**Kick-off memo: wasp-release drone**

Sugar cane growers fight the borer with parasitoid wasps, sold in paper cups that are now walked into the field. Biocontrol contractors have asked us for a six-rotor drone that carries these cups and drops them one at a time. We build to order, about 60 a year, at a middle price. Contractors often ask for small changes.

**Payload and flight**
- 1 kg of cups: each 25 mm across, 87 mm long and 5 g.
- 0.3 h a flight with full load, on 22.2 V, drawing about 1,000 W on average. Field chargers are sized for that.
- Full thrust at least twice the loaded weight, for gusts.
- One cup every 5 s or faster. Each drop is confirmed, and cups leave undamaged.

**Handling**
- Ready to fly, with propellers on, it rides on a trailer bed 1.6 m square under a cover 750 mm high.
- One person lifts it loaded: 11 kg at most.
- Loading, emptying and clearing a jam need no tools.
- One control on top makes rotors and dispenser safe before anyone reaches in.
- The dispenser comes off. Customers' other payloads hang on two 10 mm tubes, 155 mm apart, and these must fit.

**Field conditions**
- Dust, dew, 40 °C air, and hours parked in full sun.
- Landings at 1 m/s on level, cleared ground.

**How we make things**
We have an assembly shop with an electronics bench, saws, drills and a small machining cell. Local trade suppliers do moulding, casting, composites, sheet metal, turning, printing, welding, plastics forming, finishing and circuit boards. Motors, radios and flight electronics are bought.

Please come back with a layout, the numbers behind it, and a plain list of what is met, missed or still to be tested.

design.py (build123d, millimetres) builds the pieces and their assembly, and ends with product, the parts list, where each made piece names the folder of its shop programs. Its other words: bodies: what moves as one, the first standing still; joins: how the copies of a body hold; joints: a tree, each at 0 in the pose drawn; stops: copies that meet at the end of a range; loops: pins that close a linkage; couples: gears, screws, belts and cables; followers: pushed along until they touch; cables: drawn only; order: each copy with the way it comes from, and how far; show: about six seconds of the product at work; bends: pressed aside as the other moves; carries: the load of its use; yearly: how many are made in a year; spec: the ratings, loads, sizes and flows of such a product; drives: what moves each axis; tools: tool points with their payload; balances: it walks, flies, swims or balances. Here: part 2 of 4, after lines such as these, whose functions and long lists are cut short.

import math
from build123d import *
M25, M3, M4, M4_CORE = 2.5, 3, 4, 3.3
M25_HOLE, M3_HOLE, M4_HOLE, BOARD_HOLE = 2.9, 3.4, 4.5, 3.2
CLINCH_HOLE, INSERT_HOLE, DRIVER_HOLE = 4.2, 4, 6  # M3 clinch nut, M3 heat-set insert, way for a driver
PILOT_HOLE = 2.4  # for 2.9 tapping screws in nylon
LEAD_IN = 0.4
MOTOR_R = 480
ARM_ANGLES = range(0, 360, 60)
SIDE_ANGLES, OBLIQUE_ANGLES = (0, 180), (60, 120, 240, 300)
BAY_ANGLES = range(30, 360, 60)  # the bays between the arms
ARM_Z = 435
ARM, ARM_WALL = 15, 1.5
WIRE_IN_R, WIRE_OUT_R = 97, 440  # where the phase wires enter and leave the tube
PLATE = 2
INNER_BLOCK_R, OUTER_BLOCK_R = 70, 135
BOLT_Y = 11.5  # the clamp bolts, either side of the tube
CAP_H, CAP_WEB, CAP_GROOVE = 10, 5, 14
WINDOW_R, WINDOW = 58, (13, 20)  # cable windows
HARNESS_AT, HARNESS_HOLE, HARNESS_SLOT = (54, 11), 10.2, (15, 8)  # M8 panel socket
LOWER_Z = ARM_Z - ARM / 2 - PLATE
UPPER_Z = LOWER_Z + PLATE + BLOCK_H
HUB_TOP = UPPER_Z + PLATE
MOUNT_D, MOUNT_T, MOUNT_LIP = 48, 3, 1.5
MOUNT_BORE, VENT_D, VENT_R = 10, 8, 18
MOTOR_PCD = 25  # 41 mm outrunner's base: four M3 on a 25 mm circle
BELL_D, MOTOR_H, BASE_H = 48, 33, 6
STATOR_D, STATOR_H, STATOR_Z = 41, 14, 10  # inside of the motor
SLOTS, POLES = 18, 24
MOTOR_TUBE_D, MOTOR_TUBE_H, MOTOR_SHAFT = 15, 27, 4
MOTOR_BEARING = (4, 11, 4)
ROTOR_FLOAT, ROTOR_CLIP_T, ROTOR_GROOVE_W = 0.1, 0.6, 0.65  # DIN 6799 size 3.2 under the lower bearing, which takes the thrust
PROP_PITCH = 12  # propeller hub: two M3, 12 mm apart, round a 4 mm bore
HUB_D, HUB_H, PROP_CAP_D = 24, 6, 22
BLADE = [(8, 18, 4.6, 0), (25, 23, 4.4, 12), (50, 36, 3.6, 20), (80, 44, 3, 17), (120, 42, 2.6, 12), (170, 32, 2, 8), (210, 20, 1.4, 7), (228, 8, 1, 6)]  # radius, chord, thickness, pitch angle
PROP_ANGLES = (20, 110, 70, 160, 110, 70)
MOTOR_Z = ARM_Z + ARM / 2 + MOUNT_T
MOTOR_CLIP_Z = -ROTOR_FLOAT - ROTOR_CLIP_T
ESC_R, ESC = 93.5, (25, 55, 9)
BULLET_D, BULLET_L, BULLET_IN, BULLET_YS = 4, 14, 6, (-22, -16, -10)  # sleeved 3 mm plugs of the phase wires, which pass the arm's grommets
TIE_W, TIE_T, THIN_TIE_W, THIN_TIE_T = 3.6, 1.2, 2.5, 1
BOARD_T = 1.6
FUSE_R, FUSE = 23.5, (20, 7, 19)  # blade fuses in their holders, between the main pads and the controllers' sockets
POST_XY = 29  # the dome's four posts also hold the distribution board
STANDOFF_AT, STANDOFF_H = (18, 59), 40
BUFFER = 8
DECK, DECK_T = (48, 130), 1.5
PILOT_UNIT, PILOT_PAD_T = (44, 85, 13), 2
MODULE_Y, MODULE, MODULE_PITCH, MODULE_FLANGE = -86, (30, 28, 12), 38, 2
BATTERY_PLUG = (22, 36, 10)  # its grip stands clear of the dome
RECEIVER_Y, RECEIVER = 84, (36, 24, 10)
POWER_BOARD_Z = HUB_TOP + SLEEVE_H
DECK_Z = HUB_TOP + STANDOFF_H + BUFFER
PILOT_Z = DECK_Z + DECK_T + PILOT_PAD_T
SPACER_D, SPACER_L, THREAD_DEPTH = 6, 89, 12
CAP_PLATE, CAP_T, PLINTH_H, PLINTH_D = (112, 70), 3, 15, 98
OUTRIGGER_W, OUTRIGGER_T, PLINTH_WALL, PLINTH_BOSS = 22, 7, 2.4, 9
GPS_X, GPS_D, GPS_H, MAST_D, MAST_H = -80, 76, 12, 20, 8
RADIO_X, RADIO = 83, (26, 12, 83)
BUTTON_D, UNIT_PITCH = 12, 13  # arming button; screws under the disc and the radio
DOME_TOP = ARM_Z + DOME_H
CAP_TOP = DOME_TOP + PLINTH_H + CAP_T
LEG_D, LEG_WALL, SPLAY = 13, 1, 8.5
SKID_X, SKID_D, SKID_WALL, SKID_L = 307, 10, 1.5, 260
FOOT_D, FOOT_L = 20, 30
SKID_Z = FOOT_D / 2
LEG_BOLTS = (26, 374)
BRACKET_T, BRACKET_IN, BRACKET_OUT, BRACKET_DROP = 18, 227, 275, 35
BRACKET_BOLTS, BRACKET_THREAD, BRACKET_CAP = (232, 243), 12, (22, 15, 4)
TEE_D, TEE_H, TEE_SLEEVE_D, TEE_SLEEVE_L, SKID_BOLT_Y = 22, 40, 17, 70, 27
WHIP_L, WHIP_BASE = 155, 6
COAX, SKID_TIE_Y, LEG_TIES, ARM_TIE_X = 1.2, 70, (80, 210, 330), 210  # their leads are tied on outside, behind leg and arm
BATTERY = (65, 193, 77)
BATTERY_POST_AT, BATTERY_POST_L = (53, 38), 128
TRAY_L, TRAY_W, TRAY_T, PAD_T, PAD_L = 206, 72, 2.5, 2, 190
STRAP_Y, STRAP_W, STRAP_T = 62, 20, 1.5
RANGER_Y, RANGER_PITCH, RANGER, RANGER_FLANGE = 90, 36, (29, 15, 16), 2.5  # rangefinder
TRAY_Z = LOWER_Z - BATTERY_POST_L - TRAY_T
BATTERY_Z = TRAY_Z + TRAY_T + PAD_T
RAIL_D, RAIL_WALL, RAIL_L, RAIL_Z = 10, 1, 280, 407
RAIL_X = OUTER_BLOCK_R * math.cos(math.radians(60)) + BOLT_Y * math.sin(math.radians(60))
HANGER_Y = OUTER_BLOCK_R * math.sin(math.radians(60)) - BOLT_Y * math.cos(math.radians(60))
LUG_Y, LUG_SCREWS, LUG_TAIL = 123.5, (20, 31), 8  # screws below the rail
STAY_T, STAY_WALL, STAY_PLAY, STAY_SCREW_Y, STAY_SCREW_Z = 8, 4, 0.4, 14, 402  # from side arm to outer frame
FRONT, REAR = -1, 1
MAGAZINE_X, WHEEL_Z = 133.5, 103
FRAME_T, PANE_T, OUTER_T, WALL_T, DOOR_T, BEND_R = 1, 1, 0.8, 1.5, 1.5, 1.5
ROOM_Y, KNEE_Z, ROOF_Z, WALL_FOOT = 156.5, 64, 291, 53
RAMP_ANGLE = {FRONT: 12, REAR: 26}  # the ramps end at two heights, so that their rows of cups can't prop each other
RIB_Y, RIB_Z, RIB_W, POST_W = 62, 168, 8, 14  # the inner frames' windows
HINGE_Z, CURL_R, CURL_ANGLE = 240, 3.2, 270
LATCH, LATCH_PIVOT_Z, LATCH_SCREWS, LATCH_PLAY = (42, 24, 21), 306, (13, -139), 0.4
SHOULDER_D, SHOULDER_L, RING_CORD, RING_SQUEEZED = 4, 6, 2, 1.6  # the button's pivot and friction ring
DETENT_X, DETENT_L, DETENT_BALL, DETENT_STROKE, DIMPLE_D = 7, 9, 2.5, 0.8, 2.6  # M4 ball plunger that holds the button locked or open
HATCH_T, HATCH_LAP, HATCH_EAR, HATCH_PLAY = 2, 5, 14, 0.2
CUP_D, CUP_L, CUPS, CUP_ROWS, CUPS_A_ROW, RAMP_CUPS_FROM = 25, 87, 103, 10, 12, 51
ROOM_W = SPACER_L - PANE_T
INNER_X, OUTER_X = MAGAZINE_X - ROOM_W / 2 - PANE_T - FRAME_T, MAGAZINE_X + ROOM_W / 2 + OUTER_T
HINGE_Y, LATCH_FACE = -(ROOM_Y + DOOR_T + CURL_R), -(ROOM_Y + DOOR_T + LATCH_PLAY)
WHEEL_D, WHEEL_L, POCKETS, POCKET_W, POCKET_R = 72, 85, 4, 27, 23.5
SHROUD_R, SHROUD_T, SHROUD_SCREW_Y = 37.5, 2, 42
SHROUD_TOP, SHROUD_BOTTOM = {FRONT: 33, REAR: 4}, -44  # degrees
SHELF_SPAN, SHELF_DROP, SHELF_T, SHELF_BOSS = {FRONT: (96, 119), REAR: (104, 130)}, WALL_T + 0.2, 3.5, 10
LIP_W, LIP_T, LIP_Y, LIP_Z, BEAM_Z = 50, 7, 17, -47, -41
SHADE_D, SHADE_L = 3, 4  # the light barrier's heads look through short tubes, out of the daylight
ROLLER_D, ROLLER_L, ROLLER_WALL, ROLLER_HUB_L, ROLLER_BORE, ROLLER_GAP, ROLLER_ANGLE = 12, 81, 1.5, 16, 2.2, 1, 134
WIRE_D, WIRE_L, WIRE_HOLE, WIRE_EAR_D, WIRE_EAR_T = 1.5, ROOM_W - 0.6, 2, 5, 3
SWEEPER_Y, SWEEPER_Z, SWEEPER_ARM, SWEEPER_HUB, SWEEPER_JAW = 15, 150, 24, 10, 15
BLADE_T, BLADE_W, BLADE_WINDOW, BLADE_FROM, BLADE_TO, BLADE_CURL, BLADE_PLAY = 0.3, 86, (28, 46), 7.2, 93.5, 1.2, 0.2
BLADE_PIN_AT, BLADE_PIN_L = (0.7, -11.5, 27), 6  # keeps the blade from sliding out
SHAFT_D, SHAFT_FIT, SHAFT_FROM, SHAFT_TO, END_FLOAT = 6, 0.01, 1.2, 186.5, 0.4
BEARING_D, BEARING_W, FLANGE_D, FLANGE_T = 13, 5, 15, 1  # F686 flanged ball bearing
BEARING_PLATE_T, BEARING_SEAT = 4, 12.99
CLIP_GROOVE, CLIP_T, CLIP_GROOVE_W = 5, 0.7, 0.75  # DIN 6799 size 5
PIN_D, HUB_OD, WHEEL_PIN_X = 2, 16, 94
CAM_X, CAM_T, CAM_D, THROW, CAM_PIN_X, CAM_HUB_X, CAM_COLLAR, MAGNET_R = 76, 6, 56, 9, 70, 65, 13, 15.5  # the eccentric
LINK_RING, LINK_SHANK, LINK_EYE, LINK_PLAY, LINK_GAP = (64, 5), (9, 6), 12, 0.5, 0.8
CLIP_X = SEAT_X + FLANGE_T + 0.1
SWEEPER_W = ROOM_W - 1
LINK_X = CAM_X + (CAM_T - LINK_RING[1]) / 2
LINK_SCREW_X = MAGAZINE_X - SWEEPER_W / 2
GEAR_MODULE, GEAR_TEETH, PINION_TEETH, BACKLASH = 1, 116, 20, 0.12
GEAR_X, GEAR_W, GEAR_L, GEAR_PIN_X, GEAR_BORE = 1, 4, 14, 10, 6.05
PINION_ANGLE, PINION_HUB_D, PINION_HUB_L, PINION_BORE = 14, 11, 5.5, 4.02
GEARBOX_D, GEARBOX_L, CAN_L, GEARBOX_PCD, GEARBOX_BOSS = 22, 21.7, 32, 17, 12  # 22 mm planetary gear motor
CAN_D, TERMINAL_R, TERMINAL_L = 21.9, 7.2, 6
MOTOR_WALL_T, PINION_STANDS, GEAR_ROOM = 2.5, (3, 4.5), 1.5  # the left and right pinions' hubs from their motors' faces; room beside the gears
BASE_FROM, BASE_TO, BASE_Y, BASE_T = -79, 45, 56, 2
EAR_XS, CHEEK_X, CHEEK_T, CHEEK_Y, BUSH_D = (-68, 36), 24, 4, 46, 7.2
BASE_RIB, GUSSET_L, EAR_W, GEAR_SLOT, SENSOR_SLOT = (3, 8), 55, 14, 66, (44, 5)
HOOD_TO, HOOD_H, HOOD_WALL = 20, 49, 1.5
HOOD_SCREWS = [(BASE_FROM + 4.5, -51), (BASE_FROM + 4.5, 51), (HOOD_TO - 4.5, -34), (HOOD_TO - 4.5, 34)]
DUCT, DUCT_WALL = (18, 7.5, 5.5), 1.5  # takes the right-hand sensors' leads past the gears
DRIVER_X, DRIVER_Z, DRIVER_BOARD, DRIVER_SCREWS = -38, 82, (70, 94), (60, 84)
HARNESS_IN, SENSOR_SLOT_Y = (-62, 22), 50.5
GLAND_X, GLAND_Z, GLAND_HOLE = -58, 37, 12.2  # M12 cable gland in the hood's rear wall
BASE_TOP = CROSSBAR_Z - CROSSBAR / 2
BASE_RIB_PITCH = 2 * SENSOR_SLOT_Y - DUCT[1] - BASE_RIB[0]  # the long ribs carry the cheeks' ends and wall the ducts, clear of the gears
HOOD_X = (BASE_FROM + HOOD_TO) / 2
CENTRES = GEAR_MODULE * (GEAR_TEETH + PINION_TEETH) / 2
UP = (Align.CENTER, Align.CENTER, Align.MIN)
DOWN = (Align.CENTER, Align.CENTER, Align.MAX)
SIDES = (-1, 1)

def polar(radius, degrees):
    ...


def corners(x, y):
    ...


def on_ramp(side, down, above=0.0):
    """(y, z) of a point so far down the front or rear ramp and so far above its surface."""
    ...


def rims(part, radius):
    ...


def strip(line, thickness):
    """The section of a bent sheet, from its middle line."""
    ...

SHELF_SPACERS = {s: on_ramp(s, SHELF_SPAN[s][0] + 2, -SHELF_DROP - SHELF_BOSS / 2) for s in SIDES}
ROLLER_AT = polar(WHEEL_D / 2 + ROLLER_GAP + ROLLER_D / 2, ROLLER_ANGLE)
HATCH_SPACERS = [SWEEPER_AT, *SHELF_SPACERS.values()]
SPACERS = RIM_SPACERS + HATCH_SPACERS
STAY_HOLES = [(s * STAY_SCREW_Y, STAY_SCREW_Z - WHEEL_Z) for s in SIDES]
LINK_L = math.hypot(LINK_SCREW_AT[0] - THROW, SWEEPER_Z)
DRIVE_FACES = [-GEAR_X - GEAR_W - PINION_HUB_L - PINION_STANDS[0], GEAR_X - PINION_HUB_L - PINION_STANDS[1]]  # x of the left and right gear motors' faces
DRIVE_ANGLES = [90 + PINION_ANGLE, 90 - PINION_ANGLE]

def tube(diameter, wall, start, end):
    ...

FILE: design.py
def shroud(side):
    """Half of the wheel's housing, with a shelf under the ramp and one lip of the outlet. It slides over a spacer."""
    outer, (start, end), drop = SHROUD_R + SHROUD_T, SHELF_SPAN[side], SHELF_DROP
    toward = lambda *points: [(side * y, z) for y, z in points[::side]]
    with BuildPart() as half:
        with BuildSketch():
            Circle(outer)
            Polygon(*toward((0, 0), polar(70, SHROUD_BOTTOM), (70, 0), polar(70, SHROUD_TOP[side])), align=None, mode=Mode.INTERSECT)
            Polygon(*[on_ramp(side, *at) for at in ((start, -drop), (end, -drop), (end, -drop - 8), (end - 8, -drop - SHELF_T), (start, -drop - SHELF_T))[::side]], align=None)
            if side == FRONT:  # a strut carries the shelf, behind the roller
                Polygon(on_ramp(side, end, -drop - SHELF_T), on_ramp(side, end - 3, -drop - SHELF_T), polar(outer - 1, 170), polar(outer - 1, 160), align=None)
            with Locations((side * SHROUD_SCREW_Y, 0)):
                Circle(4)
            with Locations(SHELF_SPACERS[side]):
                Circle(SHELF_BOSS / 2 - 0.1)
        extrude(amount=ROOM_W / 2, both=True)
        with BuildSketch():
            Polygon(*toward((LIP_Y, LIP_Z), (LIP_Y + LIP_T, LIP_Z), (LIP_Y + LIP_T, -35), polar(outer - 0.5, -38), (LIP_Y, -24)), align=None)
        extrude(amount=LIP_W / 2, both=True)
        Cylinder(SHROUD_R, ROOM_W, mode=Mode.SUBTRACT)
        with Locations((side * SHROUD_SCREW_Y, 0)):
            Hole(PILOT_HOLE / 2)
        with Locations(SHELF_SPACERS[side]):
            Hole(SPACER_D / 2 + 0.15)
        chamfer(rims(half, SPACER_D / 2 + 0.15), LEAD_IN)
        with Locations(Location((side * (LIP_Y + LIP_T + SHADE_L), BEAM_Z, 0), (0, side * 90, 0))):  # light barrier
            Cylinder(4.5, SHADE_L + 1, align=DOWN)
            Cylinder(3.1, LIP_T, align=DOWN, mode=Mode.SUBTRACT)
            Cylinder(SHADE_D / 2, LIP_T + SHADE_L, align=DOWN, mode=Mode.SUBTRACT)
    return half.part


def make_front_shroud():
    """An ear at each end carries the roller's wire."""
    tip = Vector(ROLLER_AT)
    with BuildPart() as half:
        add(shroud(FRONT))
        with BuildSketch(Plane.XY.offset(-ROOM_W / 2), Plane.XY.offset(ROOM_W / 2 - WIRE_EAR_T)):
            Polygon(tip + polar(WIRE_EAR_D / 2, 60), on_ramp(FRONT, SHELF_SPAN[FRONT][1] - 1, -SHELF_DROP - 1), polar(SHROUD_R + 1, 165), polar(SHROUD_R + 1, 150), tip + polar(WIRE_EAR_D / 2, -30), align=None)
            with Locations(tip):
                Circle(WIRE_EAR_D / 2)
        extrude(amount=WIRE_EAR_T, dir=(0, 0, 1))
        with Locations(tip):
            Hole(WIRE_HOLE / 2)
    return half.part


def make_rear_shroud():
    """Its shelf lies under the end of the rear ramp, where the rising pockets take up the cups."""
    return shroud(REAR)


def make_roller():
    """Runs on the wire by its middle only, so that the wire can bend inside it."""
    with BuildPart() as roller:
        add(tube(ROLLER_D, ROLLER_WALL, -ROLLER_L / 2, ROLLER_L / 2))
        Cylinder(ROLLER_D / 2, ROLLER_HUB_L)
        Hole(ROLLER_BORE / 2)
        chamfer(rims(roller, ROLLER_BORE / 2), 3)
    return roller.part


def make_roller_wire():
    with BuildPart() as wire:
        Cylinder(WIRE_D / 2, WIRE_L)
    return wire.part


def make_sweeper():
    """Swings on a spacer above the wheel; the blade slides into the keyhole under its hub. Its arm is flat on top, so that no cup stays there."""
    ends = [Location((SWEEPER_ARM, 0, s * SWEEPER_W / 2), (90 - s * 90, 0, 0)) for s in SIDES]
    with BuildPart() as sweeper:
        with BuildSketch():
            with Locations((0, 0), (SWEEPER_ARM, 0)):
                Circle(SWEEPER_HUB / 2)
            with Locations((0, SWEEPER_HUB / 2)):
                Rectangle(SWEEPER_ARM, SWEEPER_HUB / 2 - 1, align=(Align.MIN, Align.MAX))
            Polygon((-3, 0), (-3, -9), (-2, -SWEEPER_JAW), (2, -SWEEPER_JAW), (5.5, -9), (5.5, 2), align=None)
            with Locations((BLADE_CURL + BLADE_T / 2, -BLADE_FROM)):
                Circle(BLADE_CURL + BLADE_T + BLADE_PLAY, mode=Mode.SUBTRACT)
            with Locations((0, -BLADE_FROM)):
                Rectangle(BLADE_T + 2 * BLADE_PLAY, SWEEPER_JAW, align=(Align.CENTER, Align.MAX), mode=Mode.SUBTRACT)
        extrude(amount=SWEEPER_W / 2, both=True)
        Hole(SPACER_D / 2 + 0.2)
        chamfer(rims(sweeper, SPACER_D / 2 + 0.2), LEAD_IN)
        with Locations(*ends):  # the link's screw goes into either end
            Hole(INSERT_HOLE / 2, 7)
            Hole(M3_HOLE / 2, 10)
        with Locations(Location(BLADE_PIN_AT, (0, 90, 0))):
            Cylinder(PIN_D / 2, 2 * BLADE_PIN_L, mode=Mode.SUBTRACT)
    return sweeper.part


def make_sweeper_blade():
    """Breaks up bridges of cups, and bends aside where they can't move. The origin is on the sweeper's axis."""
    radius = BLADE_CURL + BLADE_T / 2
    with BuildLine() as leaf:
        Line((0, -BLADE_FROM), (0, -BLADE_TO))
        CenterArc((radius, -BLADE_FROM), radius, 180, -CURL_ANGLE)
        CenterArc((radius, -BLADE_TO), radius, 180, CURL_ANGLE)
    with BuildPart() as blade:
        extrude(strip(leaf.line, BLADE_T), BLADE_W / 2, both=True)
        with BuildSketch(Plane.YZ):
            with Locations((-(BLADE_FROM + BLADE_TO) / 2, 0)):
                RectangleRounded(*BLADE_WINDOW, 5, rotation=90)
            with Locations(BLADE_PIN_AT[1:]):
                Circle(PIN_D / 2 + BLADE_PLAY)
        extrude(amount=BLADE_T, both=True, mode=Mode.SUBTRACT)
    return blade.part


def make_link():
    """From the eccentric to the sweeper's arm, along x; its shank is set over toward the frame, past the drive's hood."""
    bore, back = CAM_D + LINK_PLAY, INNER_X - LINK_GAP - LINK_X
    with BuildPart() as link:
        Cylinder(LINK_RING[0] / 2, LINK_RING[1], align=UP)
        with Locations((bore / 2 + 0.5, 0)):
            Box(7, LINK_SHANK[0], back, align=(Align.MIN, Align.CENTER, Align.MIN))
        with BuildSketch(Plane.XY.offset(back)):
            with Locations((LINK_L, 0)):
                Rectangle(LINK_L - bore / 2 - 0.5, LINK_SHANK[0], align=(Align.MAX, Align.CENTER))
                Circle(LINK_EYE / 2)
        extrude(amount=-LINK_SHANK[1])
        Hole(bore / 2)
        with Locations((LINK_L, 0)):
            Hole(SHOULDER_D / 2 + 0.15)
            Cylinder(3.8, LINK_SCREW_X - SHOULDER_L - LINK_X + 0.3, align=UP, mode=Mode.SUBTRACT)  # the screw's head
    return link.part


def make_eccentric():
    """Swings the sweeper once a turn; four magnets in its face mark the pockets, and its collar stops at the inner frame."""
    with BuildPart() as cam:
        with Locations((0, THROW)):
            Cylinder(CAM_D / 2, CAM_T, align=UP)
            Cylinder(CAM_D / 2 + 2.5, 1.5, align=DOWN)  # keeps the link on
        chamfer(rims(cam, CAM_D / 2).sort_by(Axis.Z)[-1], LEAD_IN)
        Cylinder(HUB_OD / 2, CAM_X - CAM_HUB_X, align=DOWN)
        Cylinder(CAM_COLLAR / 2, INNER_X - END_FLOAT - CAM_X, align=UP)
        Hole(SHAFT_D / 2 + 0.1)
        chamfer(rims(cam, SHAFT_D / 2 + 0.1), LEAD_IN)
        with Locations((0, 0, CAM_T)), PolarLocations(MAGNET_R, POCKETS):
            Hole(2.05, 2)
        with Locations((0, 0, CAM_PIN_X - CAM_X)):
            Cylinder(PIN_D / 2, HUB_OD + 2, rotation=(0, 90, 0), mode=Mode.SUBTRACT)
    return cam.part


def make_wheel_shaft():
    """z is the distance from the aircraft's middle. It runs in two bearings: a bush beside its gear and a ball bearing outside the magazine."""
    with BuildPart() as shaft:
        with Locations((0, 0, SHAFT_FROM)):
            Cylinder((SHAFT_D - SHAFT_FIT) / 2, SHAFT_TO - SHAFT_FROM, align=UP)
        chamfer(shaft.edges().filter_by(GeomType.CIRCLE), 0.5)
        with BuildSketch(Plane.XY.offset(CLIP_X)):
            Circle(SHAFT_D)
            Circle(CLIP_GROOVE / 2, mode=Mode.SUBTRACT)
        extrude(amount=CLIP_GROOVE_W, mode=Mode.SUBTRACT)
        with Locations(*[Location((0, 0, z), (0, 90, 0)) for z in (GEAR_PIN_X, CAM_PIN_X, WHEEL_PIN_X)]):
            Hole(PIN_D / 2)
    return shaft.part


def make_bearing_plate():
    with BuildPart() as plate:
        with BuildSketch() as outline:
            SlotCenterToCenter(2 * SHROUD_SCREW_Y, 9)
            Circle(BEARING_D / 2 + 4)
            fillet(outline.vertices().filter_by_position(Axis.X, -BEARING_D, BEARING_D).filter_by(lambda v: abs(v.Y) > 1), 6)
        extrude(amount=BEARING_PLATE_T)
        Hole(BEARING_SEAT / 2)
        chamfer(rims(plate, BEARING_SEAT / 2).sort_by(Axis.Z)[-1], 0.3)
        with GridLocations(2 * SHROUD_SCREW_Y, 0, 2, 1):
            Hole(M3_HOLE / 2)
    return plate.part


# ================================================================ Dispenser drive

def spur_outline(teeth):
    """Involute teeth of 20 degrees, the first centred on +x."""
    pitch = GEAR_MODULE * teeth / 2
    base, root, tip = pitch * math.cos(math.radians(20)), pitch - 1.25 * GEAR_MODULE, pitch + GEAR_MODULE
    involute = lambda r: math.degrees(math.sqrt((r / base) ** 2 - 1) - math.acos(base / r))
    half = lambda r: math.degrees((math.pi * GEAR_MODULE / 2 - BACKLASH) / (2 * pitch)) + involute(pitch) - involute(max(r, base))
    with BuildSketch() as outline:
        with BuildLine() as rim:
            ThreePointArc(*[polar(r, -half(r)) for r in (root, pitch, tip)])
            Line(polar(tip, -half(tip)), polar(tip, half(tip)))
            ThreePointArc(*[polar(r, half(r)) for r in (tip, pitch, root)])
            Line(polar(root, half(root)), polar(root, 360 / teeth - half(root)))
            tooth = rim.edges()
            add([edge.rotate(Axis.Z, k * 360 / teeth) for k in range(1, teeth) for edge in tooth])
        make_face()
    return outline.sketch


def make_gear():
    with BuildPart() as gear:
        extrude(spur_outline(GEAR_TEETH), GEAR_W)
        Cylinder(HUB_OD / 2, GEAR_L, align=UP)
        Hole(GEAR_BORE / 2)
        chamfer(rims(gear, GEAR_BORE / 2).sort_by(Axis.Z)[-1], LEAD_IN)
        with Locations((0, 0, GEAR_PIN_X - GEAR_X)):
            Cylinder(PIN_D / 2, HUB_OD + 2, rotation=(0, 90, 0), mode=Mode.SUBTRACT)
    return gear.part


def make_pinion():
    with BuildPart() as pinion:
        extrude(spur_outline(PINION_TEETH), GEAR_W)
        Cylinder(PINION_HUB_D / 2, PINION_HUB_L, align=DOWN)
        Hole(PINION_BORE / 2)
        chamfer(rims(pinion, PINION_BORE / 2).sort_by(Axis.Z)[0], 0.3)
        with Locations((0, 0, -PINION_HUB_L / 2)):
            Cylinder(M3 / 2, PINION_HUB_D, rotation=(0, 90, 0), align=UP, mode=Mode.SUBTRACT)
    return pinion.part


def make_drive_base():
    """The deck under the crossbars, with a cheek for each shaft and a wall for each gear motor. The origin is on the shafts' axis."""
    with BuildPart() as base:
        with BuildSketch(Plane.XY.offset(BASE_TOP)):
            with Locations(((BASE_FROM + BASE_TO) / 2, 0)):
                RectangleRounded(BASE_TO - BASE_FROM, 2 * BASE_Y, 5)
            with Locations(*[(x, 0) for x in EAR_XS]):
                RectangleRounded(EAR_W, 2 * RIB_Y + 11, 4)
        extrude(amount=-BASE_T)
        with BuildSketch(Plane.XY.offset(BASE_TOP - BASE_T)):  # ribs under the deck
            with Locations(((BASE_FROM + BASE_TO) / 2, 0)), GridLocations(0, BASE_RIB_PITCH, 1, 2):
                Rectangle(BASE_TO - BASE_FROM - 8, BASE_RIB[0])
        extrude(amount=-BASE_RIB[1])
        with BuildSketch(*[Plane.YZ.offset(x) for x in EAR_XS]):  # the cross ribs run out towards the screws
            with Locations((0, BASE_TOP - BASE_T - BASE_RIB[1] / 2)):
                Trapezoid(2 * BASE_Y, BASE_RIB[1], 45, rotation=180)
        extrude(amount=BASE_RIB[0] / 2, both=True)
        with BuildSketch(Plane.YZ.offset(CHEEK_X), Plane.YZ.offset(-CHEEK_X - CHEEK_T)):
            Polygon((-7.5, -2), (7.5, -2), (CHEEK_Y, BASE_TOP - 1), (-CHEEK_Y, BASE_TOP - 1), align=None)
            Circle(8.5)
            Polygon((-4, 13), (4, 13), (14, BASE_TOP - 10), (-14, BASE_TOP - 10), align=None, mode=Mode.SUBTRACT)
            Circle(BUSH_D / 2, mode=Mode.SUBTRACT)
        extrude(amount=CHEEK_T)
        chamfer(rims(base, BUSH_D / 2).filter_by(lambda e: abs(e.arc_center.X) > CHEEK_X + 1), 0.3)
        for face, angle in zip(DRIVE_FACES, DRIVE_ANGLES):
            y, z = polar(CENTRES, angle)
            with BuildSketch(Plane.YZ.offset(face)):
                with Locations((y, z)):
                    RectangleRounded(29, 2 * (z - BASE_TOP + 0.5), 1)
                with Locations(Location((y, z), angle)):
                    Circle(GEARBOX_BOSS / 2 + 0.05, mode=Mode.SUBTRACT)
                    with GridLocations(0, GEARBOX_PCD, 1, 2):
                        Circle(M25_HOLE / 2, mode=Mode.SUBTRACT)
            extrude(amount=MOTOR_WALL_T)
            with BuildSketch(Plane.XZ.offset(-y - 12), Plane.XZ.offset(-y + 14)):  # gussets
                Polygon((face + 1, BASE_TOP - 1), (face + 1, z + 10), (face - GUSSET_L, BASE_TOP - 1), align=None)
            extrude(amount=2, dir=(0, 1, 0))
        with Locations((0, 0, BASE_TOP)):
            Box(2 * (GEAR_X + GEAR_W + GEAR_ROOM), GEAR_SLOT, 3 * BASE_T, mode=Mode.SUBTRACT)  # the gears rise through the deck
            with Locations((DRIVER_X, 0)), GridLocations(*DRIVER_SCREWS, 2, 2):
                Cylinder(3.25, DRIVER_Z - BASE_TOP, align=UP)
        with Locations((DRIVER_X, 0, DRIVER_Z)), GridLocations(*DRIVER_SCREWS, 2, 2):
            Hole(PILOT_HOLE / 2, 11)
        with Locations(*[(x, s * RIB_Y) for x in EAR_XS for s in SIDES]):
            Hole(M3_HOLE / 2)
        with Locations(*HOOD_SCREWS):
            Hole(M3_HOLE / 2)
        with Locations((0, 0, BASE_TOP - BASE_T)), GridLocations(0, 2 * SENSOR_SLOT_Y, 1, 2):
            Box(DUCT[0], DUCT[1] + 2 * DUCT_WALL, DUCT[2] + DUCT_WALL, align=DOWN)
            Box(*DUCT, align=DOWN, mode=Mode.SUBTRACT)
        with BuildSketch(Plane.XY.offset(BASE_TOP)):  # the sensors' leads
            with Locations((DRIVER_X, 0)), GridLocations(0, 2 * SENSOR_SLOT_Y, 1, 2):
                SlotOverall(*SENSOR_SLOT)
        extrude(amount=-BASE_T, mode=Mode.SUBTRACT)
    return base.part


def make_drive_hood():
    with BuildPart() as hood:
        with BuildSketch():
            RectangleRounded(HOOD_TO - BASE_FROM, 2 * BASE_Y, 5)
        extrude(amount=HOOD_H)
        fillet(hood.edges().group_by(Axis.Z)[-1], 3)
        offset(amount=-HOOD_WALL, openings=hood.faces().sort_by(Axis.Z)[0])
        with Locations(*[(x - HOOD_X, y) for x, y in HOOD_SCREWS]):
            Cylinder(4, 12, align=UP)
            Cylinder(PILOT_HOLE / 2, 12, align=UP, mode=Mode.SUBTRACT)
        with Locations(Location((GLAND_X - HOOD_X, BASE_Y, GLAND_Z), (-90, 0, 0))):
            Hole(GLAND_HOLE / 2, HOOD_WALL)
    return hood.part


def make_dispenser_board():
    with BuildPart() as board:
        with BuildSketch():
            RectangleRounded(*DRIVER_BOARD, 5)
        extrude(amount=BOARD_T)
        with GridLocations(*DRIVER_SCREWS, 2, 2):
            Hole(BOARD_HOLE / 2)
    return board.part


# ================================================================ Bought units

def make_motor_base():
    with BuildPart() as base:
        Cylinder(BELL_D / 2 - 1, BASE_H, align=UP)
        with PolarLocations(VENT_R, 4, 45):
            Hole(VENT_D / 2)
        Cylinder(MOTOR_TUBE_D / 2, MOTOR_TUBE_H, align=UP)
        Hole(MOTOR_BEARING[1] / 2 - 1)
        with Locations((0, 0, 0), (0, 0, MOTOR_TUBE_H - MOTOR_BEARING[2])):
            Cylinder(MOTOR_BEARING[1] / 2, MOTOR_BEARING[2], align=UP, mode=Mode.SUBTRACT)
        with PolarLocations(MOTOR_PCD / 2, 4):
            Hole(1.5)
    return base.part


def make_motor_stator():
    with BuildPart() as stator:
        with BuildSketch(Plane.XY.offset(STATOR_Z)):
            Circle(STATOR_D / 2)
            Circle(STATOR_D / 2 - 1, mode=Mode.SUBTRACT)
            with PolarLocations(STATOR_D / 2, SLOTS, 180 / SLOTS):
                Rectangle(4, 1.6, mode=Mode.SUBTRACT)
            with PolarLocations(15, SLOTS):
                Rectangle(10, 1.8)
            Circle(11)
            Circle(MOTOR_TUBE_D / 2, mode=Mode.SUBTRACT)
        extrude(amount=STATOR_H)
    return stator.part


def make_motor_windings():
    """Eighteen coils round the teeth, and the ring of their connections below."""
    with BuildPart() as coils:
        with Locations((0, 0, STATOR_Z + STATOR_H / 2)), PolarLocations(15.4, SLOTS):
            Box(7.6, 3.8, STATOR_H + 4)
            Box(8, 1.8, STATOR_H, mode=Mode.SUBTRACT)
        add(tube(29, 2, STATOR_Z - 3, STATOR_Z - 1.5))
    return coils.part


def make_motor_bell():
    """The steel ring with its magnets, the spoked lid with the propeller's seat, and the shaft."""
    outer, skirt, shoulder, groove_top = BELL_D / 2, BASE_H + 0.6, MOTOR_H - 5, MOTOR_CLIP_Z + ROTOR_GROOVE_W
    with BuildPart() as bell:
        with BuildSketch(Plane.XZ):
            Polygon((0, -2.2), (2, -2.2), (2, MOTOR_CLIP_Z), (1.6, MOTOR_CLIP_Z), (1.6, groove_top), (2, groove_top), (2, MOTOR_TUBE_H), (3, MOTOR_TUBE_H), (3, MOTOR_TUBE_H + 1), (outer - 1.2, MOTOR_TUBE_H), (outer - 1.2, skirt), (outer, skirt), (outer, shoulder), (outer - 2, shoulder + 1.5), (11, MOTOR_H - 1.5), (10, MOTOR_H), (2, MOTOR_H), (2, MOTOR_H + 4), (0, MOTOR_H + 4), align=None)
        revolve(axis=Axis.Z)
        with Locations((0, 0, MOTOR_H)), PolarLocations(16.5, 6, 30):
            Hole(4.5, 6.5)
        with Locations((0, 0, STATOR_Z + STATOR_H / 2)), PolarLocations(STATOR_D / 2 + 1.6, POLES):
            Box(2.4, 4.2, STATOR_H)
        with Locations((0, 0, MOTOR_H)), GridLocations(PROP_PITCH, 0, 2, 1):
            Hole(1.5, 4.6)
    return bell.part


def make_motor_bearing():
    bore, outside, width = MOTOR_BEARING
    with BuildPart() as bearing:
        add(tube(outside, (outside - bore) / 2 - 0.02, 0, width))
        for z in (0, width - 0.3):
            add(tube(outside - 2, 1.4, z, z + 0.3), mode=Mode.SUBTRACT)  # shields
    return bearing.part


def e_clip(groove, outside, thick):
    with BuildPart() as clip:
        add(tube(outside, (outside - groove) / 2, 0, thick))
        Box(outside, 0.8 * groove, thick, align=(Align.MIN, Align.CENTER, Align.MIN), mode=Mode.SUBTRACT)
    return clip.part


def make_clockwise_propeller():
    """Lifts when it turns clockwise, seen from above."""
    with BuildPart() as blade:
        for radius, chord, thick, angle in BLADE:
            with BuildSketch(Plane((radius, 0, HUB_H / 2), (0, 1, 0), (1, 0, 0))):
                Ellipse(chord / 2, thick / 2, rotation=-angle)
        loft()
    with BuildPart() as prop:
        Cylinder(HUB_D / 2, HUB_H, align=UP)
        with PolarLocations(0, 2):
            add(blade.part)
        Hole(MOTOR_SHAFT / 2 + 0.02)
        with GridLocations(PROP_PITCH, 0, 2, 1):
            Hole(1.6)
    return prop.part


def make_anticlockwise_propeller():
    with BuildPart() as prop:
        mirror(make_clockwise_propeller(), Plane.XZ)
    return prop.part


def case(size, radius, edge=0.8):
    with BuildPart() as box:
        with BuildSketch():
            RectangleRounded(size[0], size[1], radius)
        extrude(amount=size[2])
        fillet(box.edges().group_by(Axis.Z)[-1], edge)
    return box.part


def loop(width, height, thick, wide):
    """A band along y round a section that stands on z = 0."""
    with BuildPart() as band:
        with BuildSketch(Plane.XZ):
            with Locations((0, height / 2)):
                RectangleRounded(width + 2 * thick, height + 2 * thick, thick)
                Rectangle(width, height, mode=Mode.SUBTRACT)
        extrude(amount=wide / 2, both=True)
    return band.part


def make_speed_controller():
    """The three sockets for the phase wires face out between the plates."""
    with BuildPart() as unit:
        add(case(ESC, 2))
        with Locations(*[Location((ESC[0] / 2, y, ESC[2] / 2), (0, 90, 0)) for y in BULLET_YS]):
            Hole(BULLET_D / 2 - 0.52, BULLET_IN)
    return unit.part


def make_phase_plug():
    with BuildPart() as plug:
        Cylinder(BULLET_D / 2, BULLET_L - BULLET_IN, align=UP)
        Cylinder(BULLET_D / 2 - 0.5, BULLET_IN - 0.5, align=DOWN)
    return plug.part


def round_tie(diameter):
    """Round a tube along z and the antenna lead that lies on its +y side."""
    with BuildPart() as tie:
        with Locations((0, COAX / 2)):
            add(tube(diameter + COAX + 2 * THIN_TIE_T, THIN_TIE_T, -THIN_TIE_W / 2, THIN_TIE_W / 2))
        with Locations((0, diameter / 2 + COAX + THIN_TIE_T / 2)):
            Box(4.5, 3.5, 4.5, align=(Align.CENTER, Align.MIN, Align.CENTER))
    return tie.part


def make_arm_tie():
    """Round an arm along y and the antenna lead that lies on its +x side."""
    with BuildPart() as tie:
        with Locations((COAX / 2, 0, -ARM / 2)):
            add(loop(ARM + COAX, ARM, THIN_TIE_T, THIN_TIE_W))
        with Locations((ARM / 2 + COAX + THIN_TIE_T / 2, 0)):
            Box(3.5, 4.5, 4.5, align=(Align.MIN, Align.CENTER, Align.CENTER))
    return tie.part


def make_cable_tie():
    with BuildPart() as tie:
        add(loop(ESC[0], ESC[2] + PLATE, TIE_T, TIE_W))
        with Locations((ESC[0] / 2 - 3, 0, ESC[2] + PLATE)):
            Box(5, 6, 4, align=UP)
    return tie.part


def make_battery_strap():
    with BuildPart() as strap:
        add(loop(BATTERY[0], BATTERY[2] + PAD_T + TRAY_T, STRAP_T, STRAP_W))
        with Locations((0, 0, BATTERY[2] + PAD_T + TRAY_T + 1)):
            Box(14, STRAP_W + 6, 4, align=UP)  # buckle
    return strap.part


def make_flight_controller():
    with BuildPart() as unit:
        add(case(PILOT_UNIT, 4, 1.5))
        with Locations((0, 0, PILOT_UNIT[2])), GridLocations(28, 11, 2, 7):
            Box(5, 9, 1, mode=Mode.SUBTRACT)  # keyed sockets
    return unit.part


def make_power_module():
    with BuildPart() as module:
        add(case(MODULE, 2))
        with BuildSketch():
            SlotCenterToCenter(MODULE_PITCH, 8)
        extrude(amount=MODULE_FLANGE)
        with GridLocations(MODULE_PITCH, 0, 2, 1):
            Hole(M3_HOLE / 2)
        with Locations((0, -MODULE[1] / 2, MODULE[2] / 2)):
            Box(BATTERY_PLUG[0] - 3, 18, BATTERY_PLUG[2] - 3, mode=Mode.SUBTRACT)  # the battery's socket
    return module.part


def make_battery_plug():
    with BuildPart() as plug:
        Box(*BATTERY_PLUG, align=(Align.CENTER, Align.MAX, Align.CENTER))
        fillet(plug.edges().filter_by(Axis.Y), 2.5)
        Box(BATTERY_PLUG[0] - 2.96, 8, BATTERY_PLUG[2] - 2.96, align=(Align.CENTER, Align.MIN, Align.CENTER))
    return plug.part


def make_harness_socket():
    """The flange's seat lies on z = 0, and the plug comes from above."""
    with BuildPart() as socket:
        Cylinder(6.5, 3, align=UP)
        Cylinder(5, 12, align=DOWN)
        Cylinder(2, 15, align=DOWN)
        with Locations((0, 0, 3)):
            Hole(4, 7)
    return socket.part


def make_harness_socket_nut():
    with BuildPart() as nut:
        with Locations((0, 0, -PLATE - 2.5)):
            add(hexagon(12, 2.5, 10.08))
    return nut.part


def make_harness_plug():
    with BuildPart() as plug:
        Cylinder(4, 6, align=DOWN)
        Cylinder(5, 24, align=UP)
        with Locations((0, 0, 24)):
            Cone(4.5, 3, 10, align=UP)  # moulded relief
    return plug.part


def make_cable_gland():
    """Its sealing ring lies on z = 0; the seal inside is drawn closed on the 4 mm harness."""
    with BuildPart() as gland:
        add(hexagon(15, 5, 0))
        Cylinder(6, 7, align=DOWN)
        Cylinder(7.2, 21, align=UP)
        fillet(gland.edges().sort_by(Axis.Z)[-1], 4)
        with Locations((0, 0, 6)):
            add(hexagon(15, 7.5, 0))
        Hole(2)
        Cylinder(3.9, 7, align=DOWN, mode=Mode.SUBTRACT)
    return gland.part


def make_gland_nut():
    with BuildPart() as nut:
        with Locations((0, 0, -HOOD_WALL - 5)):
            add(hexagon(17, 5, 12.08))
    return nut.part


def make_detent():
    """The ball plunger's body; its nose lies on z = 0."""
    with BuildPart() as body:
        Cylinder(M4 / 2, DETENT_L, align=DOWN)
        chamfer(body.edges().filter_by(GeomType.CIRCLE), 0.3)
        Cylinder(DETENT_BALL / 2 + 0.03, 0.6 * DETENT_L, align=DOWN, mode=Mode.SUBTRACT)
        with Locations((0, 0, -DETENT_L)):
            Box(2 * M4, 0.6, 0.7, align=UP, mode=Mode.SUBTRACT)
    return body.part


def make_detent_ball():
    with BuildPart() as ball:
        with Locations((0, 0, DETENT_STROKE - DETENT_BALL / 2 - 0.03)):
            Sphere(DETENT_BALL / 2)
    return ball.part


def screwed_unit(body):
    with BuildPart() as unit:
        add(body)
        with GridLocations(UNIT_PITCH, 0, 2, 1):
            Cylinder(1.5, 7, align=UP, mode=Mode.SUBTRACT)
    return unit.part


def make_satellite_receiver():
    with BuildPart() as disc:
        Cylinder(GPS_D / 2, GPS_H, align=UP)
        fillet(disc.edges().sort_by(Axis.Z)[-1], 7)
        fillet(disc.edges().sort_by(Axis.Z)[0], 3)
    return screwed_unit(disc.part)


def make_data_radio():
    return screwed_unit(case(RADIO, 4, 2))


def make_rangefinder():
    with BuildPart() as unit:
        add(case(RANGER, 5, 1))
        with BuildSketch():
            SlotCenterToCenter(RANGER_PITCH, 7)
        extrude(amount=RANGER_FLANGE)
        with GridLocations(RANGER_PITCH, 0, 2, 1):
            Hole(M25_HOLE / 2)
        with Locations((0, 0, RANGER[2])), GridLocations(13, 0, 2, 1):
            Hole(5, 1.5)  # lenses
    return unit.part


def make_arming_button():
    with BuildPart() as button:
        Cylinder(7, 1.5, align=UP)
        Cylinder(4.5, 1.8, align=UP)
        Cylinder(BUTTON_D / 2, 12, align=DOWN)
        Cylinder(5, 18, align=DOWN)
        with GridLocations(5, 4, 2, 2):
            Box(0.5, 2.2, 23, align=DOWN)
    return button.part


def make_arming_button_nut():
    with BuildPart() as nut:
        with Locations((0, 0, -5)):
            add(hexagon(14, 3, BUTTON_D + 0.08))
    return nut.part


def ribbed_stem():
    """A push fit in the skid's bore."""
    with BuildPart() as stem:
        Cylinder(SKID_D / 2 - SKID_WALL - 0.3, 9, align=DOWN)
        with Locations(*[(0, 0, -z) for z in (2.5, 5, 7.5)]):
            Cylinder(SKID_D / 2 - SKID_WALL + 0.045, 0.6)  # ribs, 0.4 higher before they are pressed in
    return stem.part


def make_whip_antenna():
    """Its lead leaves the side of its base."""
    with BuildPart() as whip:
        add(ribbed_stem())
        Cylinder(SKID_D / 2, WHIP_BASE, align=UP)
        with Locations((0, 0, WHIP_BASE)):
            Cone(SKID_D / 2, 2, 8, align=UP)
        Cylinder(1.25, WHIP_L, align=UP)
    return whip.part


def make_tube_plug():
    with BuildPart() as plug:
        Cylinder(SKID_D / 2, 2, align=UP)
        fillet(plug.edges().sort_by(Axis.Z)[-1], 1.5)
        add(ribbed_stem())
    return plug.part


def grommet(hole, bore, rim, panel, flange=1.2):
    with BuildPart() as ring:
        with Locations((0, 0, flange / 2), (0, 0, -panel - flange / 2)):
            Cylinder(rim / 2, flange)
        fillet(ring.edges().filter_by(GeomType.CIRCLE), 0.5)
        Cylinder(hole / 2, panel, align=DOWN)
        Hole(bore / 2)
    return ring.part


def make_standoff():
    with BuildPart() as standoff:
        add(hexagon(5.5, STANDOFF_H, 0))
        with Locations((0, 0, 0), (0, 0, STANDOFF_H - 8)):
            Cylinder(1.5, 8, align=UP, mode=Mode.SUBTRACT)
    return standoff.part


def make_rubber_buffer():
    with BuildPart() as buffer:
        Cylinder(BUFFER / 2, BUFFER, align=UP)
        Cylinder(1.5, 6, align=DOWN)
        with Locations((0, 0, BUFFER)):
            Hole(1.5, 5)
    return buffer.part


def make_gear_motor_gearbox():
    with BuildPart() as box:
        Cylinder(GEARBOX_D / 2, GEARBOX_L, align=DOWN)
        chamfer(box.edges().filter_by(GeomType.CIRCLE), 0.4)
        Cylinder(GEARBOX_BOSS / 2, 2, align=UP)
        with PolarLocations(GEARBOX_PCD / 2, 4):
            Hole(1.25, 4)
        Cylinder(2.1, 8, mode=Mode.SUBTRACT)
    return box.part


def make_gear_motor_can():
    with BuildPart() as can:
        with Locations((0, 0, -GEARBOX_L)):
            Cylinder(CAN_D / 2, CAN_L, align=DOWN)
            fillet(can.edges().sort_by(Axis.Z)[0], 0.03 * CAN_D)
            with Locations((0, 0, -0.55 * CAN_L)):
                Cylinder(CAN_D / 2 + 0.08, 0.6 * CAN_L)  # flux ring
            Cylinder(0.16 * CAN_D, CAN_L + 2, align=DOWN)
            with GridLocations(2 * TERMINAL_R, 0, 2, 1):
                Box(0.5, 0.09 * CAN_D, CAN_L + TERMINAL_L, align=DOWN)
    return can.part


def make_gear_motor_shaft():
    with BuildPart() as shaft:
        with Locations((0, 0, -3.9)):
            Cylinder(2, 15.9, align=UP)
        chamfer(shaft.edges().sort_by(Axis.Z)[-1], 0.4)
        with Locations((3.5, 0, 4)):
            Box(4, 4, 8, align=UP, mode=Mode.SUBTRACT)
    return shaft.part


def make_bearing_outer_ring():
    """The flange's underside lies on z = 0."""
    with BuildPart() as ring:
        add(tube(BEARING_D, 1, FLANGE_T - BEARING_W, FLANGE_T))
        add(tube(FLANGE_D, 1.5, 0, FLANGE_T))
        add(tube(BEARING_D - 1, 1.85, FLANGE_T - BEARING_W + 0.3, FLANGE_T - 0.3))  # seals and balls
    return ring.part

def make_bearing_inner_ring():
    return tube(8.2, 1.1, FLANGE_T - BEARING_W, FLANGE_T)


def make_plain_bush():
    """Slit, with a small second flange that springs out behind the cheek; the shaft then keeps it open."""
    with BuildPart() as bush:
        Cylinder(5.5, 0.6, align=UP)
        Cylinder(BUSH_D / 2, CHEEK_T + 0.2, align=DOWN)
        with Locations((0, 0, -CHEEK_T - 0.2)):
            Cone(BUSH_D / 2, BUSH_D / 2 + 0.3, 0.6, align=DOWN)
        Hole(SHAFT_D / 2 + 0.02)
        Box(6, 1, 3 * CHEEK_T, align=(Align.MIN, Align.CENTER, Align.CENTER), mode=Mode.SUBTRACT)
    return bush.part


def make_hall_sensor():
    """Lies on the inner frame, under the front shroud's screw; x is measured from the shaft."""
    with BuildPart() as sensor:
        with Locations((MAGNET_R - 4.5, 0)):
            Box(22, 4.5, 4, align=(Align.MIN, Align.CENTER, Align.MIN))
        with Locations((SHROUD_SCREW_Y + 4, 0)):
            Box(14, 8, 2, align=(Align.MAX, Align.CENTER, Align.MIN))
        with Locations((SHROUD_SCREW_Y, 0)):
            Hole(1.6)
    return sensor.part


def make_light_barrier():
    with BuildPart() as head:
        Cylinder(3, LIP_T - 0.2, align=DOWN)
        Cylinder(4, 3, align=UP)
    return head.part


def make_cup():
    with BuildPart() as cup:
        Cylinder(CUP_D / 2, CUP_L)
    return cup.part


def make_cup_load():
    step, touching = (2 * ROOM_Y - CUP_D) / (CUPS_A_ROW - 1), CUP_D - 0.1
    rise = math.sqrt(touching ** 2 - (step / 2) ** 2)
    first, (c, s) = -ROOM_Y + CUP_D / 2, polar(1, RAMP_ANGLE[FRONT])
    low = KNEE_Z + CUP_D / 2 * (1 - s) / c
    on_rear_ramp = [on_ramp(REAR, RAMP_CUPS_FROM + k * touching, CUP_D / 2) for k in range(3)]

    def has_room(y, z):
        c, s = polar(1, RAMP_ANGLE[FRONT if y < 0 else REAR])
        over_ramp = (ROOM_Y - abs(y)) * s + (z - KNEE_Z) * c > touching / 2
        on_blade = z < SWEEPER_Z and abs(y - SWEEPER_Y) < CUP_D / 2 + BLADE_T
        on_arm = math.hypot(y - SWEEPER_Y - SWEEPER_ARM / 2, z - SWEEPER_Z) < SWEEPER_ARM / 2 + SWEEPER_HUB + CUP_D / 2
        return over_ramp and not on_blade and not on_arm and all(math.dist((y, z), cup) > touching - 0.5 for cup in on_rear_ramp)

    rows = [(first + step * (k + row % 2 / 2), low + rise * row) for row in range(-1, CUP_ROWS) for k in reversed(range(CUPS_A_ROW - row % 2))]
    with BuildPart() as load:
        with BuildSketch():
            with Locations(*(on_rear_ramp + [cup for cup in rows if has_room(*cup)])[:CUPS]):
                Circle(CUP_D / 2)
        extrude(amount=CUP_L / 2, both=True)
    return load.part


# ================================================================ Standard parts

def hexagon(across, height, bore):
    with BuildPart() as nut:
        with BuildSketch():
            RegularPolygon(across / 2, 6, major_radius=False)
            if bore:
                Circle(bore / 2, mode=Mode.SUBTRACT)
        extrude(amount=height)
    return nut.part


def screw(d, length, head, key, tip=0.36):
    """head: its outline (radius, z) from the shank outward and up; key: the socket's width across flats."""
    with BuildPart() as part:
        with BuildSketch(Plane.XZ):
            Polygon((0, -length), (d / 2 - tip * (1 if tip < 1 else 0.5), -length), (d / 2, tip - length), *head, (0, head[-1][1]), align=None)
        revolve(axis=Axis.Z)
        with BuildSketch(Plane.XY.offset(head[-1][1])):
            RegularPolygon(key / 2, 6, major_radius=False)
        extrude(amount=-0.4 * d, mode=Mode.SUBTRACT)
    return part.part


def cap_screw(d, length):
    r = {3: 2.75, 4: 3.5}[d]
    return screw(d, length, [(d / 2, 0), (r, 0), (r, 0.9 * d), (r - 0.1 * d, d)], {3: 2.5, 4: 3}[d])


def button_screw(d, length):
    r, high, key = {2.5: (2.35, 1.4, 1.5), 3: (2.85, 1.65, 2)}[d]
    return screw(d, length, [(d / 2, 0), (r, 0), (r, 0.15 * high), (0.9 * r, 0.42 * high), (0.68 * r, 0.76 * high), (0.42 * r, high)], key)


def wafer_screw():
    return screw(3, 8, [(1.5, 0), (3, 0), (3, 0.4), (2.4, 0.8)], 1.5)


def tapping_screw(length):
    return screw(2.9, length, [(1.45, 0), (2.75, 0), (2.75, 1.4), (1.8, 2.4)], 2, tip=2.3)


def set_screw():
    return screw(3, 4, [(1.5, 0)], 1.5)


def thumb_screw(length):
    with BuildPart() as part:
        Cylinder(6, 2.5, align=UP)
        with PolarLocations(6, 18):
            Hole(0.4)
        Cylinder(1.5, length, align=DOWN)
    return part.part


def shoulder_screw():
    return screw(3, 6, [(1.5, 0), (SHOULDER_D / 2, 0), (SHOULDER_D / 2, SHOULDER_L), (3.5, SHOULDER_L), (3.5, SHOULDER_L + 3)], 2)


def clinch_nut():
    with BuildPart() as nut:
        Cylinder(3.15, 1.5, align=UP)
        Cylinder(CLINCH_HOLE / 2, 0.9, align=DOWN)
        Hole(M3 / 2)
    return nut.part


def o_ring(bore, cord):
    with BuildPart() as ring:
        Torus((bore + cord) / 2, cord / 2)
    return ring.part


def lock_nut(d, flange=0):
    across, high, collar = {3: (5.5, 2.4, 1.6), 4: (7, 3.2, 1.8)}[d]
    with BuildPart() as nut:
        add(hexagon(across, high, 0))
        Cylinder(across / 2 - 0.2, high + collar, align=UP)
        if flange:
            Cylinder(flange / 2, 1, align=UP)
        Hole(d / 2)
    return nut.part


def spring_pin(d, length):
    with BuildPart() as pin:
        add(tube(d, d / 5, -length / 2, length / 2))
        with Locations((d / 2, 0)):
            Box(d, d / 8, length, mode=Mode.SUBTRACT)
    return pin.part


def magnet():
    with BuildPart() as disc:
        Cylinder(2, 2, align=UP)
    return disc.part


# ================================================================ Where every copy lies

X, Y, Z = Vector(1, 0, 0), Vector(0, 1, 0), Vector(0, 0, 1)


def aim(point, z_dir, x_dir=None):
    return Location(Plane(point, x_dir, z_dir) if x_dir else Plane(point, z_dir=z_dir))


def on_arm(angle, radius=0, across=0, z=ARM_Z):
    return Rot(0, 0, angle) * Pos(radius, across, z)


def on_side(side, x, thickness):
    """For a sheet that lies from x outboard."""
    return aim((side * (x + thickness / 2) - thickness / 2, 0, WHEEL_Z), X, Y)


def in_magazine(side, y=0, z=0, turn=0):
    """For side pieces: their z runs along the aircraft's x, from the magazine's middle."""
    return aim((side * MAGAZINE_X, y, WHEEL_Z + z), X, (0, *polar(1, turn)))


def outboard(side, x, y=0, z=0, turn=0, way=1):
    """For pieces on the shafts: their z points outboard (way -1: inboard), so far from the aircraft's middle."""
    return aim((side * x, y, WHEEL_Z + z), X * side * way, (0, *polar(1, turn)))


def on_wall(side, start, angle):
    return aim((side * MAGAZINE_X, start[0], WHEEL_Z + start[1]), (0, *polar(1, angle + 90)), (0, *polar(1, angle)))


def leg_frame(side):
    return Pos(side * SKID_X, 0, SKID_Z) * Rot(0, -side * SPLAY, 0)


def drive_frame(k, along=0):
    """The left (0) or right (1) gear motor: z along its shaft from its face, x away from its gear."""
    y, z = polar(CENTRES, DRIVE_ANGLES[k])
    return aim((DRIVE_FACES[k] + along, y, WHEEL_Z + z), X, (0, y, z))


FLIP = Rot(180, 0, 0)
MOTORS = [on_arm(a, MOTOR_R, z=MOTOR_Z) for a in ARM_ANGLES]
ROTORS = [Pos(*polar(MOTOR_R, a), MOTOR_Z) * Rot(0, 0, turn) for a, turn in zip(ARM_ANGLES, PROP_ANGLES)]
CLAMP_BOLTS = [on_arm(a, OUTER_BLOCK_R, s * BOLT_Y, 0).position for a in ARM_ANGLES for s in SIDES]
HANGERS = corners(RAIL_X, HANGER_Y)
POWER_TOP = POWER_BOARD_Z + BOARD_T
HARNESS_SOCKET = Pos(*HARNESS_AT, LOWER_Z) * FLIP
SKIDS = [leg_frame(s) * Rot(90, 0, 0) for s in SIDES]
DRIVE_Z = WHEEL_Z + BASE_TOP
GLAND = aim((GLAND_X, BASE_Y, DRIVE_Z + GLAND_Z), Y, X)
DETENTS = [aim((s * MAGAZINE_X + DETENT_X, LATCH_FACE, WHEEL_Z + LATCH_PIVOT_Z), -Y) for s in SIDES]

PLACES = {
    # centre frame
    "Lower plate": [Pos(0, 0, LOWER_Z)],
    "Upper plate": [Pos(0, 0, UPPER_Z)],
    "Side arm": [on_arm(a) for a in SIDE_ANGLES],
    "Arm": [on_arm(a) for a in OBLIQUE_ANGLES],
    "Root block": [on_arm(a, r, z=LOWER_Z + PLATE) for a in ARM_ANGLES for r in (INNER_BLOCK_R, OUTER_BLOCK_R)],
    "Root cap": [on_arm(a, OUTER_BLOCK_R, z=HUB_TOP) for a in ARM_ANGLES],
    "Clamp bolt": [Pos(p.X, p.Y, HUB_TOP + CAP_H) for p in CLAMP_BOLTS],
    "Cross bolt": [on_arm(a, INNER_BLOCK_R, z=HUB_TOP) for a in ARM_ANGLES],
    "Frame nut": [Pos(p.X, p.Y, LOWER_Z) * FLIP for p in CLAMP_BOLTS if abs(abs(p.X) - RAIL_X) > 1] + [on_arm(a, INNER_BLOCK_R, z=LOWER_Z) * FLIP for a in ARM_ANGLES],
    "Grommet": [at for a in ARM_ANGLES for at in (on_arm(a, WIRE_OUT_R, z=ARM_Z + ARM / 2), on_arm(a, WIRE_IN_R, ARM / 2) * Rot(-90, 0, 0))],
    "Lead grommet": [on_arm(a, WINDOW_R, z=HUB_TOP) for a in BAY_ANGLES],
    "Harness socket": [HARNESS_SOCKET],
    "Harness socket nut": [HARNESS_SOCKET],
    "Harness plug": [HARNESS_SOCKET * Pos(0, 0, 3)],
    "Speed controller": [on_arm(a, ESC_R, z=LOWER_Z + PLATE) for a in BAY_ANGLES],
    "Cable tie": [on_arm(a, ESC_R, z=LOWER_Z) for a in BAY_ANGLES],
    "Phase plug": [on_arm(a, ESC_R + ESC[0] / 2, y, LOWER_Z + PLATE + ESC[2] / 2) * Rot(0, 90, 0) for a in BAY_ANGLES for y in BULLET_YS],
    # rotors
    "Arm plug": [on_arm(a, MOTOR_R) for a in ARM_ANGLES],
    "Motor mount": [at * Pos(0, 0, -MOUNT_T) for at in MOTORS],
    "Motor base": MOTORS,
    "Motor stator": MOTORS,
    "Motor windings": MOTORS,
    "Motor bearing": [at * Pos(0, 0, z) for at in MOTORS for z in (0, MOTOR_TUBE_H - MOTOR_BEARING[2])],
    "Motor bell": ROTORS,
    "Motor circlip": [at * Pos(0, 0, MOTOR_CLIP_Z) for at in ROTORS],
    "Motor screw": [at * Pos(s * MOTOR_PCD / 2, 0, -MOUNT_T - ARM) * FLIP for at in MOTORS for s in SIDES],
    "Mount screw": [at * Pos(0, s * MOTOR_PCD / 2, -MOUNT_T - MOUNT_LIP) * FLIP for at in MOTORS for s in SIDES],
    "Clockwise propeller": [at * Pos(0, 0, MOTOR_H) for at in ROTORS[0::2]],
    "Anticlockwise propeller": [at * Pos(0, 0, MOTOR_H) for at in ROTORS[1::2]],
    "Propeller cap": [at * Pos(0, 0, MOTOR_H + HUB_H) for at in ROTORS],
    "Propeller screw": [at * Pos(s * PROP_PITCH / 2, 0, MOTOR_H + HUB_H + PLATE) for at in ROTORS for s in SIDES],
    # electronics and dome
    "Board sleeve": [Pos(x, y, HUB_TOP) for x, y in corners(POST_XY, POST_XY)],
    "Distribution board": [Pos(0, 0, POWER_BOARD_Z)],
    "Rotor fuse": [on_arm(a, FUSE_R, z=POWER_TOP) for a in BAY_ANGLES],
    "Board screw": [Pos(x, y, UPPER_Z) * FLIP for x, y in corners(POST_XY, POST_XY)],
    "Spacer": [outboard(s, INNER_X + FRAME_T, y, z) for s in SIDES for y, z in SPACERS] + [Pos(x, y, POWER_TOP) for x, y in corners(POST_XY, POST_XY)],
    "Standoff": [Pos(x, y, HUB_TOP) for x, y in corners(*STANDOFF_AT)],
    "Standoff screw": [Pos(x, y, UPPER_Z) * FLIP for x, y in corners(*STANDOFF_AT)],
    "Rubber buffer": [Pos(x, y, HUB_TOP + STANDOFF_H) for x, y in corners(*STANDOFF_AT)],
    "Avionics deck": [Pos(0, 0, DECK_Z)],
    "Deck screw": [Pos(x, y, DECK_Z + DECK_T) for x, y in corners(*STANDOFF_AT)],
    "Damping pad": [Pos(0, 0, DECK_Z + DECK_T)],
    "Flight controller": [Pos(0, 0, PILOT_Z)],
    "Power module": [Pos(0, MODULE_Y, HUB_TOP)],
    "Module nut": [Pos(s * MODULE_PITCH / 2, MODULE_Y, UPPER_Z) * FLIP for s in SIDES],
    "Module screw": [Pos(s * MODULE_PITCH / 2, MODULE_Y, HUB_TOP + MODULE_FLANGE) for s in SIDES],
    "Battery plug": [Pos(0, MODULE_Y - MODULE[1] / 2, HUB_TOP + MODULE[2] / 2)],
    "Radio receiver": [Pos(0, RECEIVER_Y, HUB_TOP)],
    "Dome": [Pos(0, 0, ARM_Z)],
    "Antenna cap": [Pos(0, 0, DOME_TOP)],
    "Dome screw": [Pos(x, y, CAP_TOP) for x, y in corners(POST_XY, POST_XY)],
    "Satellite receiver": [Pos(GPS_X, 0, CAP_TOP + MAST_H)],
    "Mast screw": [Pos(GPS_X + s * UNIT_PITCH / 2, 0, CAP_TOP - OUTRIGGER_T) * FLIP for s in SIDES],
    "Data radio": [Pos(RADIO_X, 0, CAP_TOP)],
    "Radio screw": [Pos(RADIO_X + s * UNIT_PITCH / 2, 0, CAP_TOP - OUTRIGGER_T) * FLIP for s in SIDES],
    "Arming button": [Pos(0, 0, CAP_TOP)],
    "Arming button nut": [Pos(0, 0, CAP_TOP - CAP_T + 2)],
    # legs
    "Leg bracket": [aim((0, 0, ARM_Z - ARM / 2), Y * -s, X * s) for s in SIDES],
    "Bracket bolt": [Pos(s * x, 0, ARM_Z + ARM / 2 + BRACKET_CAP[2]) for s in SIDES for x in BRACKET_BOLTS],
    "Bracket cap": [Pos(s * sum(BRACKET_BOLTS) / 2, 0, ARM_Z + ARM / 2) for s in SIDES],
    "Bracket sleeve": [Pos(s * x, 0, ARM_Z - ARM / 2 + ARM_WALL) for s in SIDES for x in BRACKET_BOLTS],
    "Leg": [leg_frame(s) for s in SIDES],
    "Tee": [leg_frame(s) for s in SIDES],
    "Skid": SKIDS,
    "Foot": [at * Pos(0, 0, z) for at in SKIDS for z in (-SKID_L / 2, SKID_L / 2 - FOOT_L)],
    "Tube plug": [at * Pos(0, 0, SKID_L / 2) for at in SKIDS],
    "Whip antenna": [at * Pos(0, 0, -SKID_L / 2) * FLIP for at in SKIDS],
    "Leg bolt": [leg_frame(s) * at for s in SIDES for at in (aim((0, -BRACKET_T / 2, LEG_BOLTS[1]), -Y), aim((0, -TEE_D / 2 + 1, LEG_BOLTS[0]), -Y), *[aim((s * (TEE_SLEEVE_D + 1) / 2, j * SKID_BOLT_Y, 0), X * s) for j in SIDES])],
    "Leg nut": [leg_frame(s) * at for s in SIDES for at in (aim((0, BRACKET_T / 2, LEG_BOLTS[1]), Y), aim((0, TEE_D / 2 - 1, LEG_BOLTS[0]), Y), *[aim((-s * (TEE_SLEEVE_D + 1) / 2, j * SKID_BOLT_Y, 0), X * -s) for j in SIDES])],
    "Skid tie": [at * Pos(0, 0, -SKID_TIE_Y) for at in SKIDS],
    "Leg tie": [leg_frame(s) * Pos(0, 0, along) for s in SIDES for along in LEG_TIES],
    "Arm tie": [Pos(s * ARM_TIE_X, 0, ARM_Z) * Rot(0, 0, 90) for s in SIDES],
    # battery
    "Battery post": [Pos(x, y, TRAY_Z + TRAY_T) for x, y in corners(*BATTERY_POST_AT)],
    "Post screw": [Pos(x, y, LOWER_Z + PLATE) for x, y in corners(*BATTERY_POST_AT)] + [Pos(x, y, TRAY_Z) * FLIP for x, y in corners(*BATTERY_POST_AT)],
    "Battery tray": [Pos(0, 0, TRAY_Z)],
    "Battery pad": [Pos(0, 0, TRAY_Z + TRAY_T)],
    "Battery": [Pos(0, 0, BATTERY_Z)],
    "Battery strap": [Pos(0, s * STRAP_Y, TRAY_Z) for s in SIDES],
    "Rangefinder": [Pos(0, RANGER_Y, TRAY_Z) * FLIP],
    "Rangefinder screw": [Pos(s * RANGER_PITCH / 2, RANGER_Y, TRAY_Z - RANGER_FLANGE) * FLIP for s in SIDES],
    # rails
    "Rail hanger": [aim((s * RAIL_X, j * HANGER_Y, RAIL_Z), Y * -s, X * s) for s in SIDES for j in SIDES],
    "Rail": [aim((s * RAIL_X, 0, RAIL_Z), Y) for s in SIDES],
    "Rail screw": [Pos(x, y, RAIL_Z - RAIL_D / 2 - 10) * FLIP for x, y in HANGERS],
    "Magazine lug": [aim((s * RAIL_X, j * LUG_Y, RAIL_Z), Y * -s, X * s) for s in SIDES for j in SIDES],
    "Magazine stay": [outboard(s, OUTER_X, 0, ARM_Z - WHEEL_Z, 90 - s * 90) for s in SIDES],
    "Stay screw": [outboard(s, OUTER_X + STAY_T, y, z) for s in SIDES for y, z in STAY_HOLES],
    "Stay nut": [outboard(s, OUTER_X - OUTER_T, y, z, way=-1) for s in SIDES for y, z in STAY_HOLES],
    # magazines, the left one first
    "Inner frame": [on_side(s, INNER_X, FRAME_T) for s in SIDES],
    "Outer frame": [on_side(s, OUTER_X - OUTER_T, OUTER_T) for s in SIDES],
    "Inner pane": [on_side(s, INNER_X + FRAME_T, PANE_T) for s in SIDES],
    "Left hatch": [on_side(-1, OUTER_X, 0)],
    "Right hatch": [on_side(1, OUTER_X, 0)],
    "Hatch screw": [outboard(s, OUTER_X + HATCH_T - OUTER_T, y, z) for s in SIDES for y, z in HATCH_SPACERS],
    "Inner frame screw": [outboard(s, INNER_X, y, z, way=-1) for s in SIDES for y, z in SPACERS],
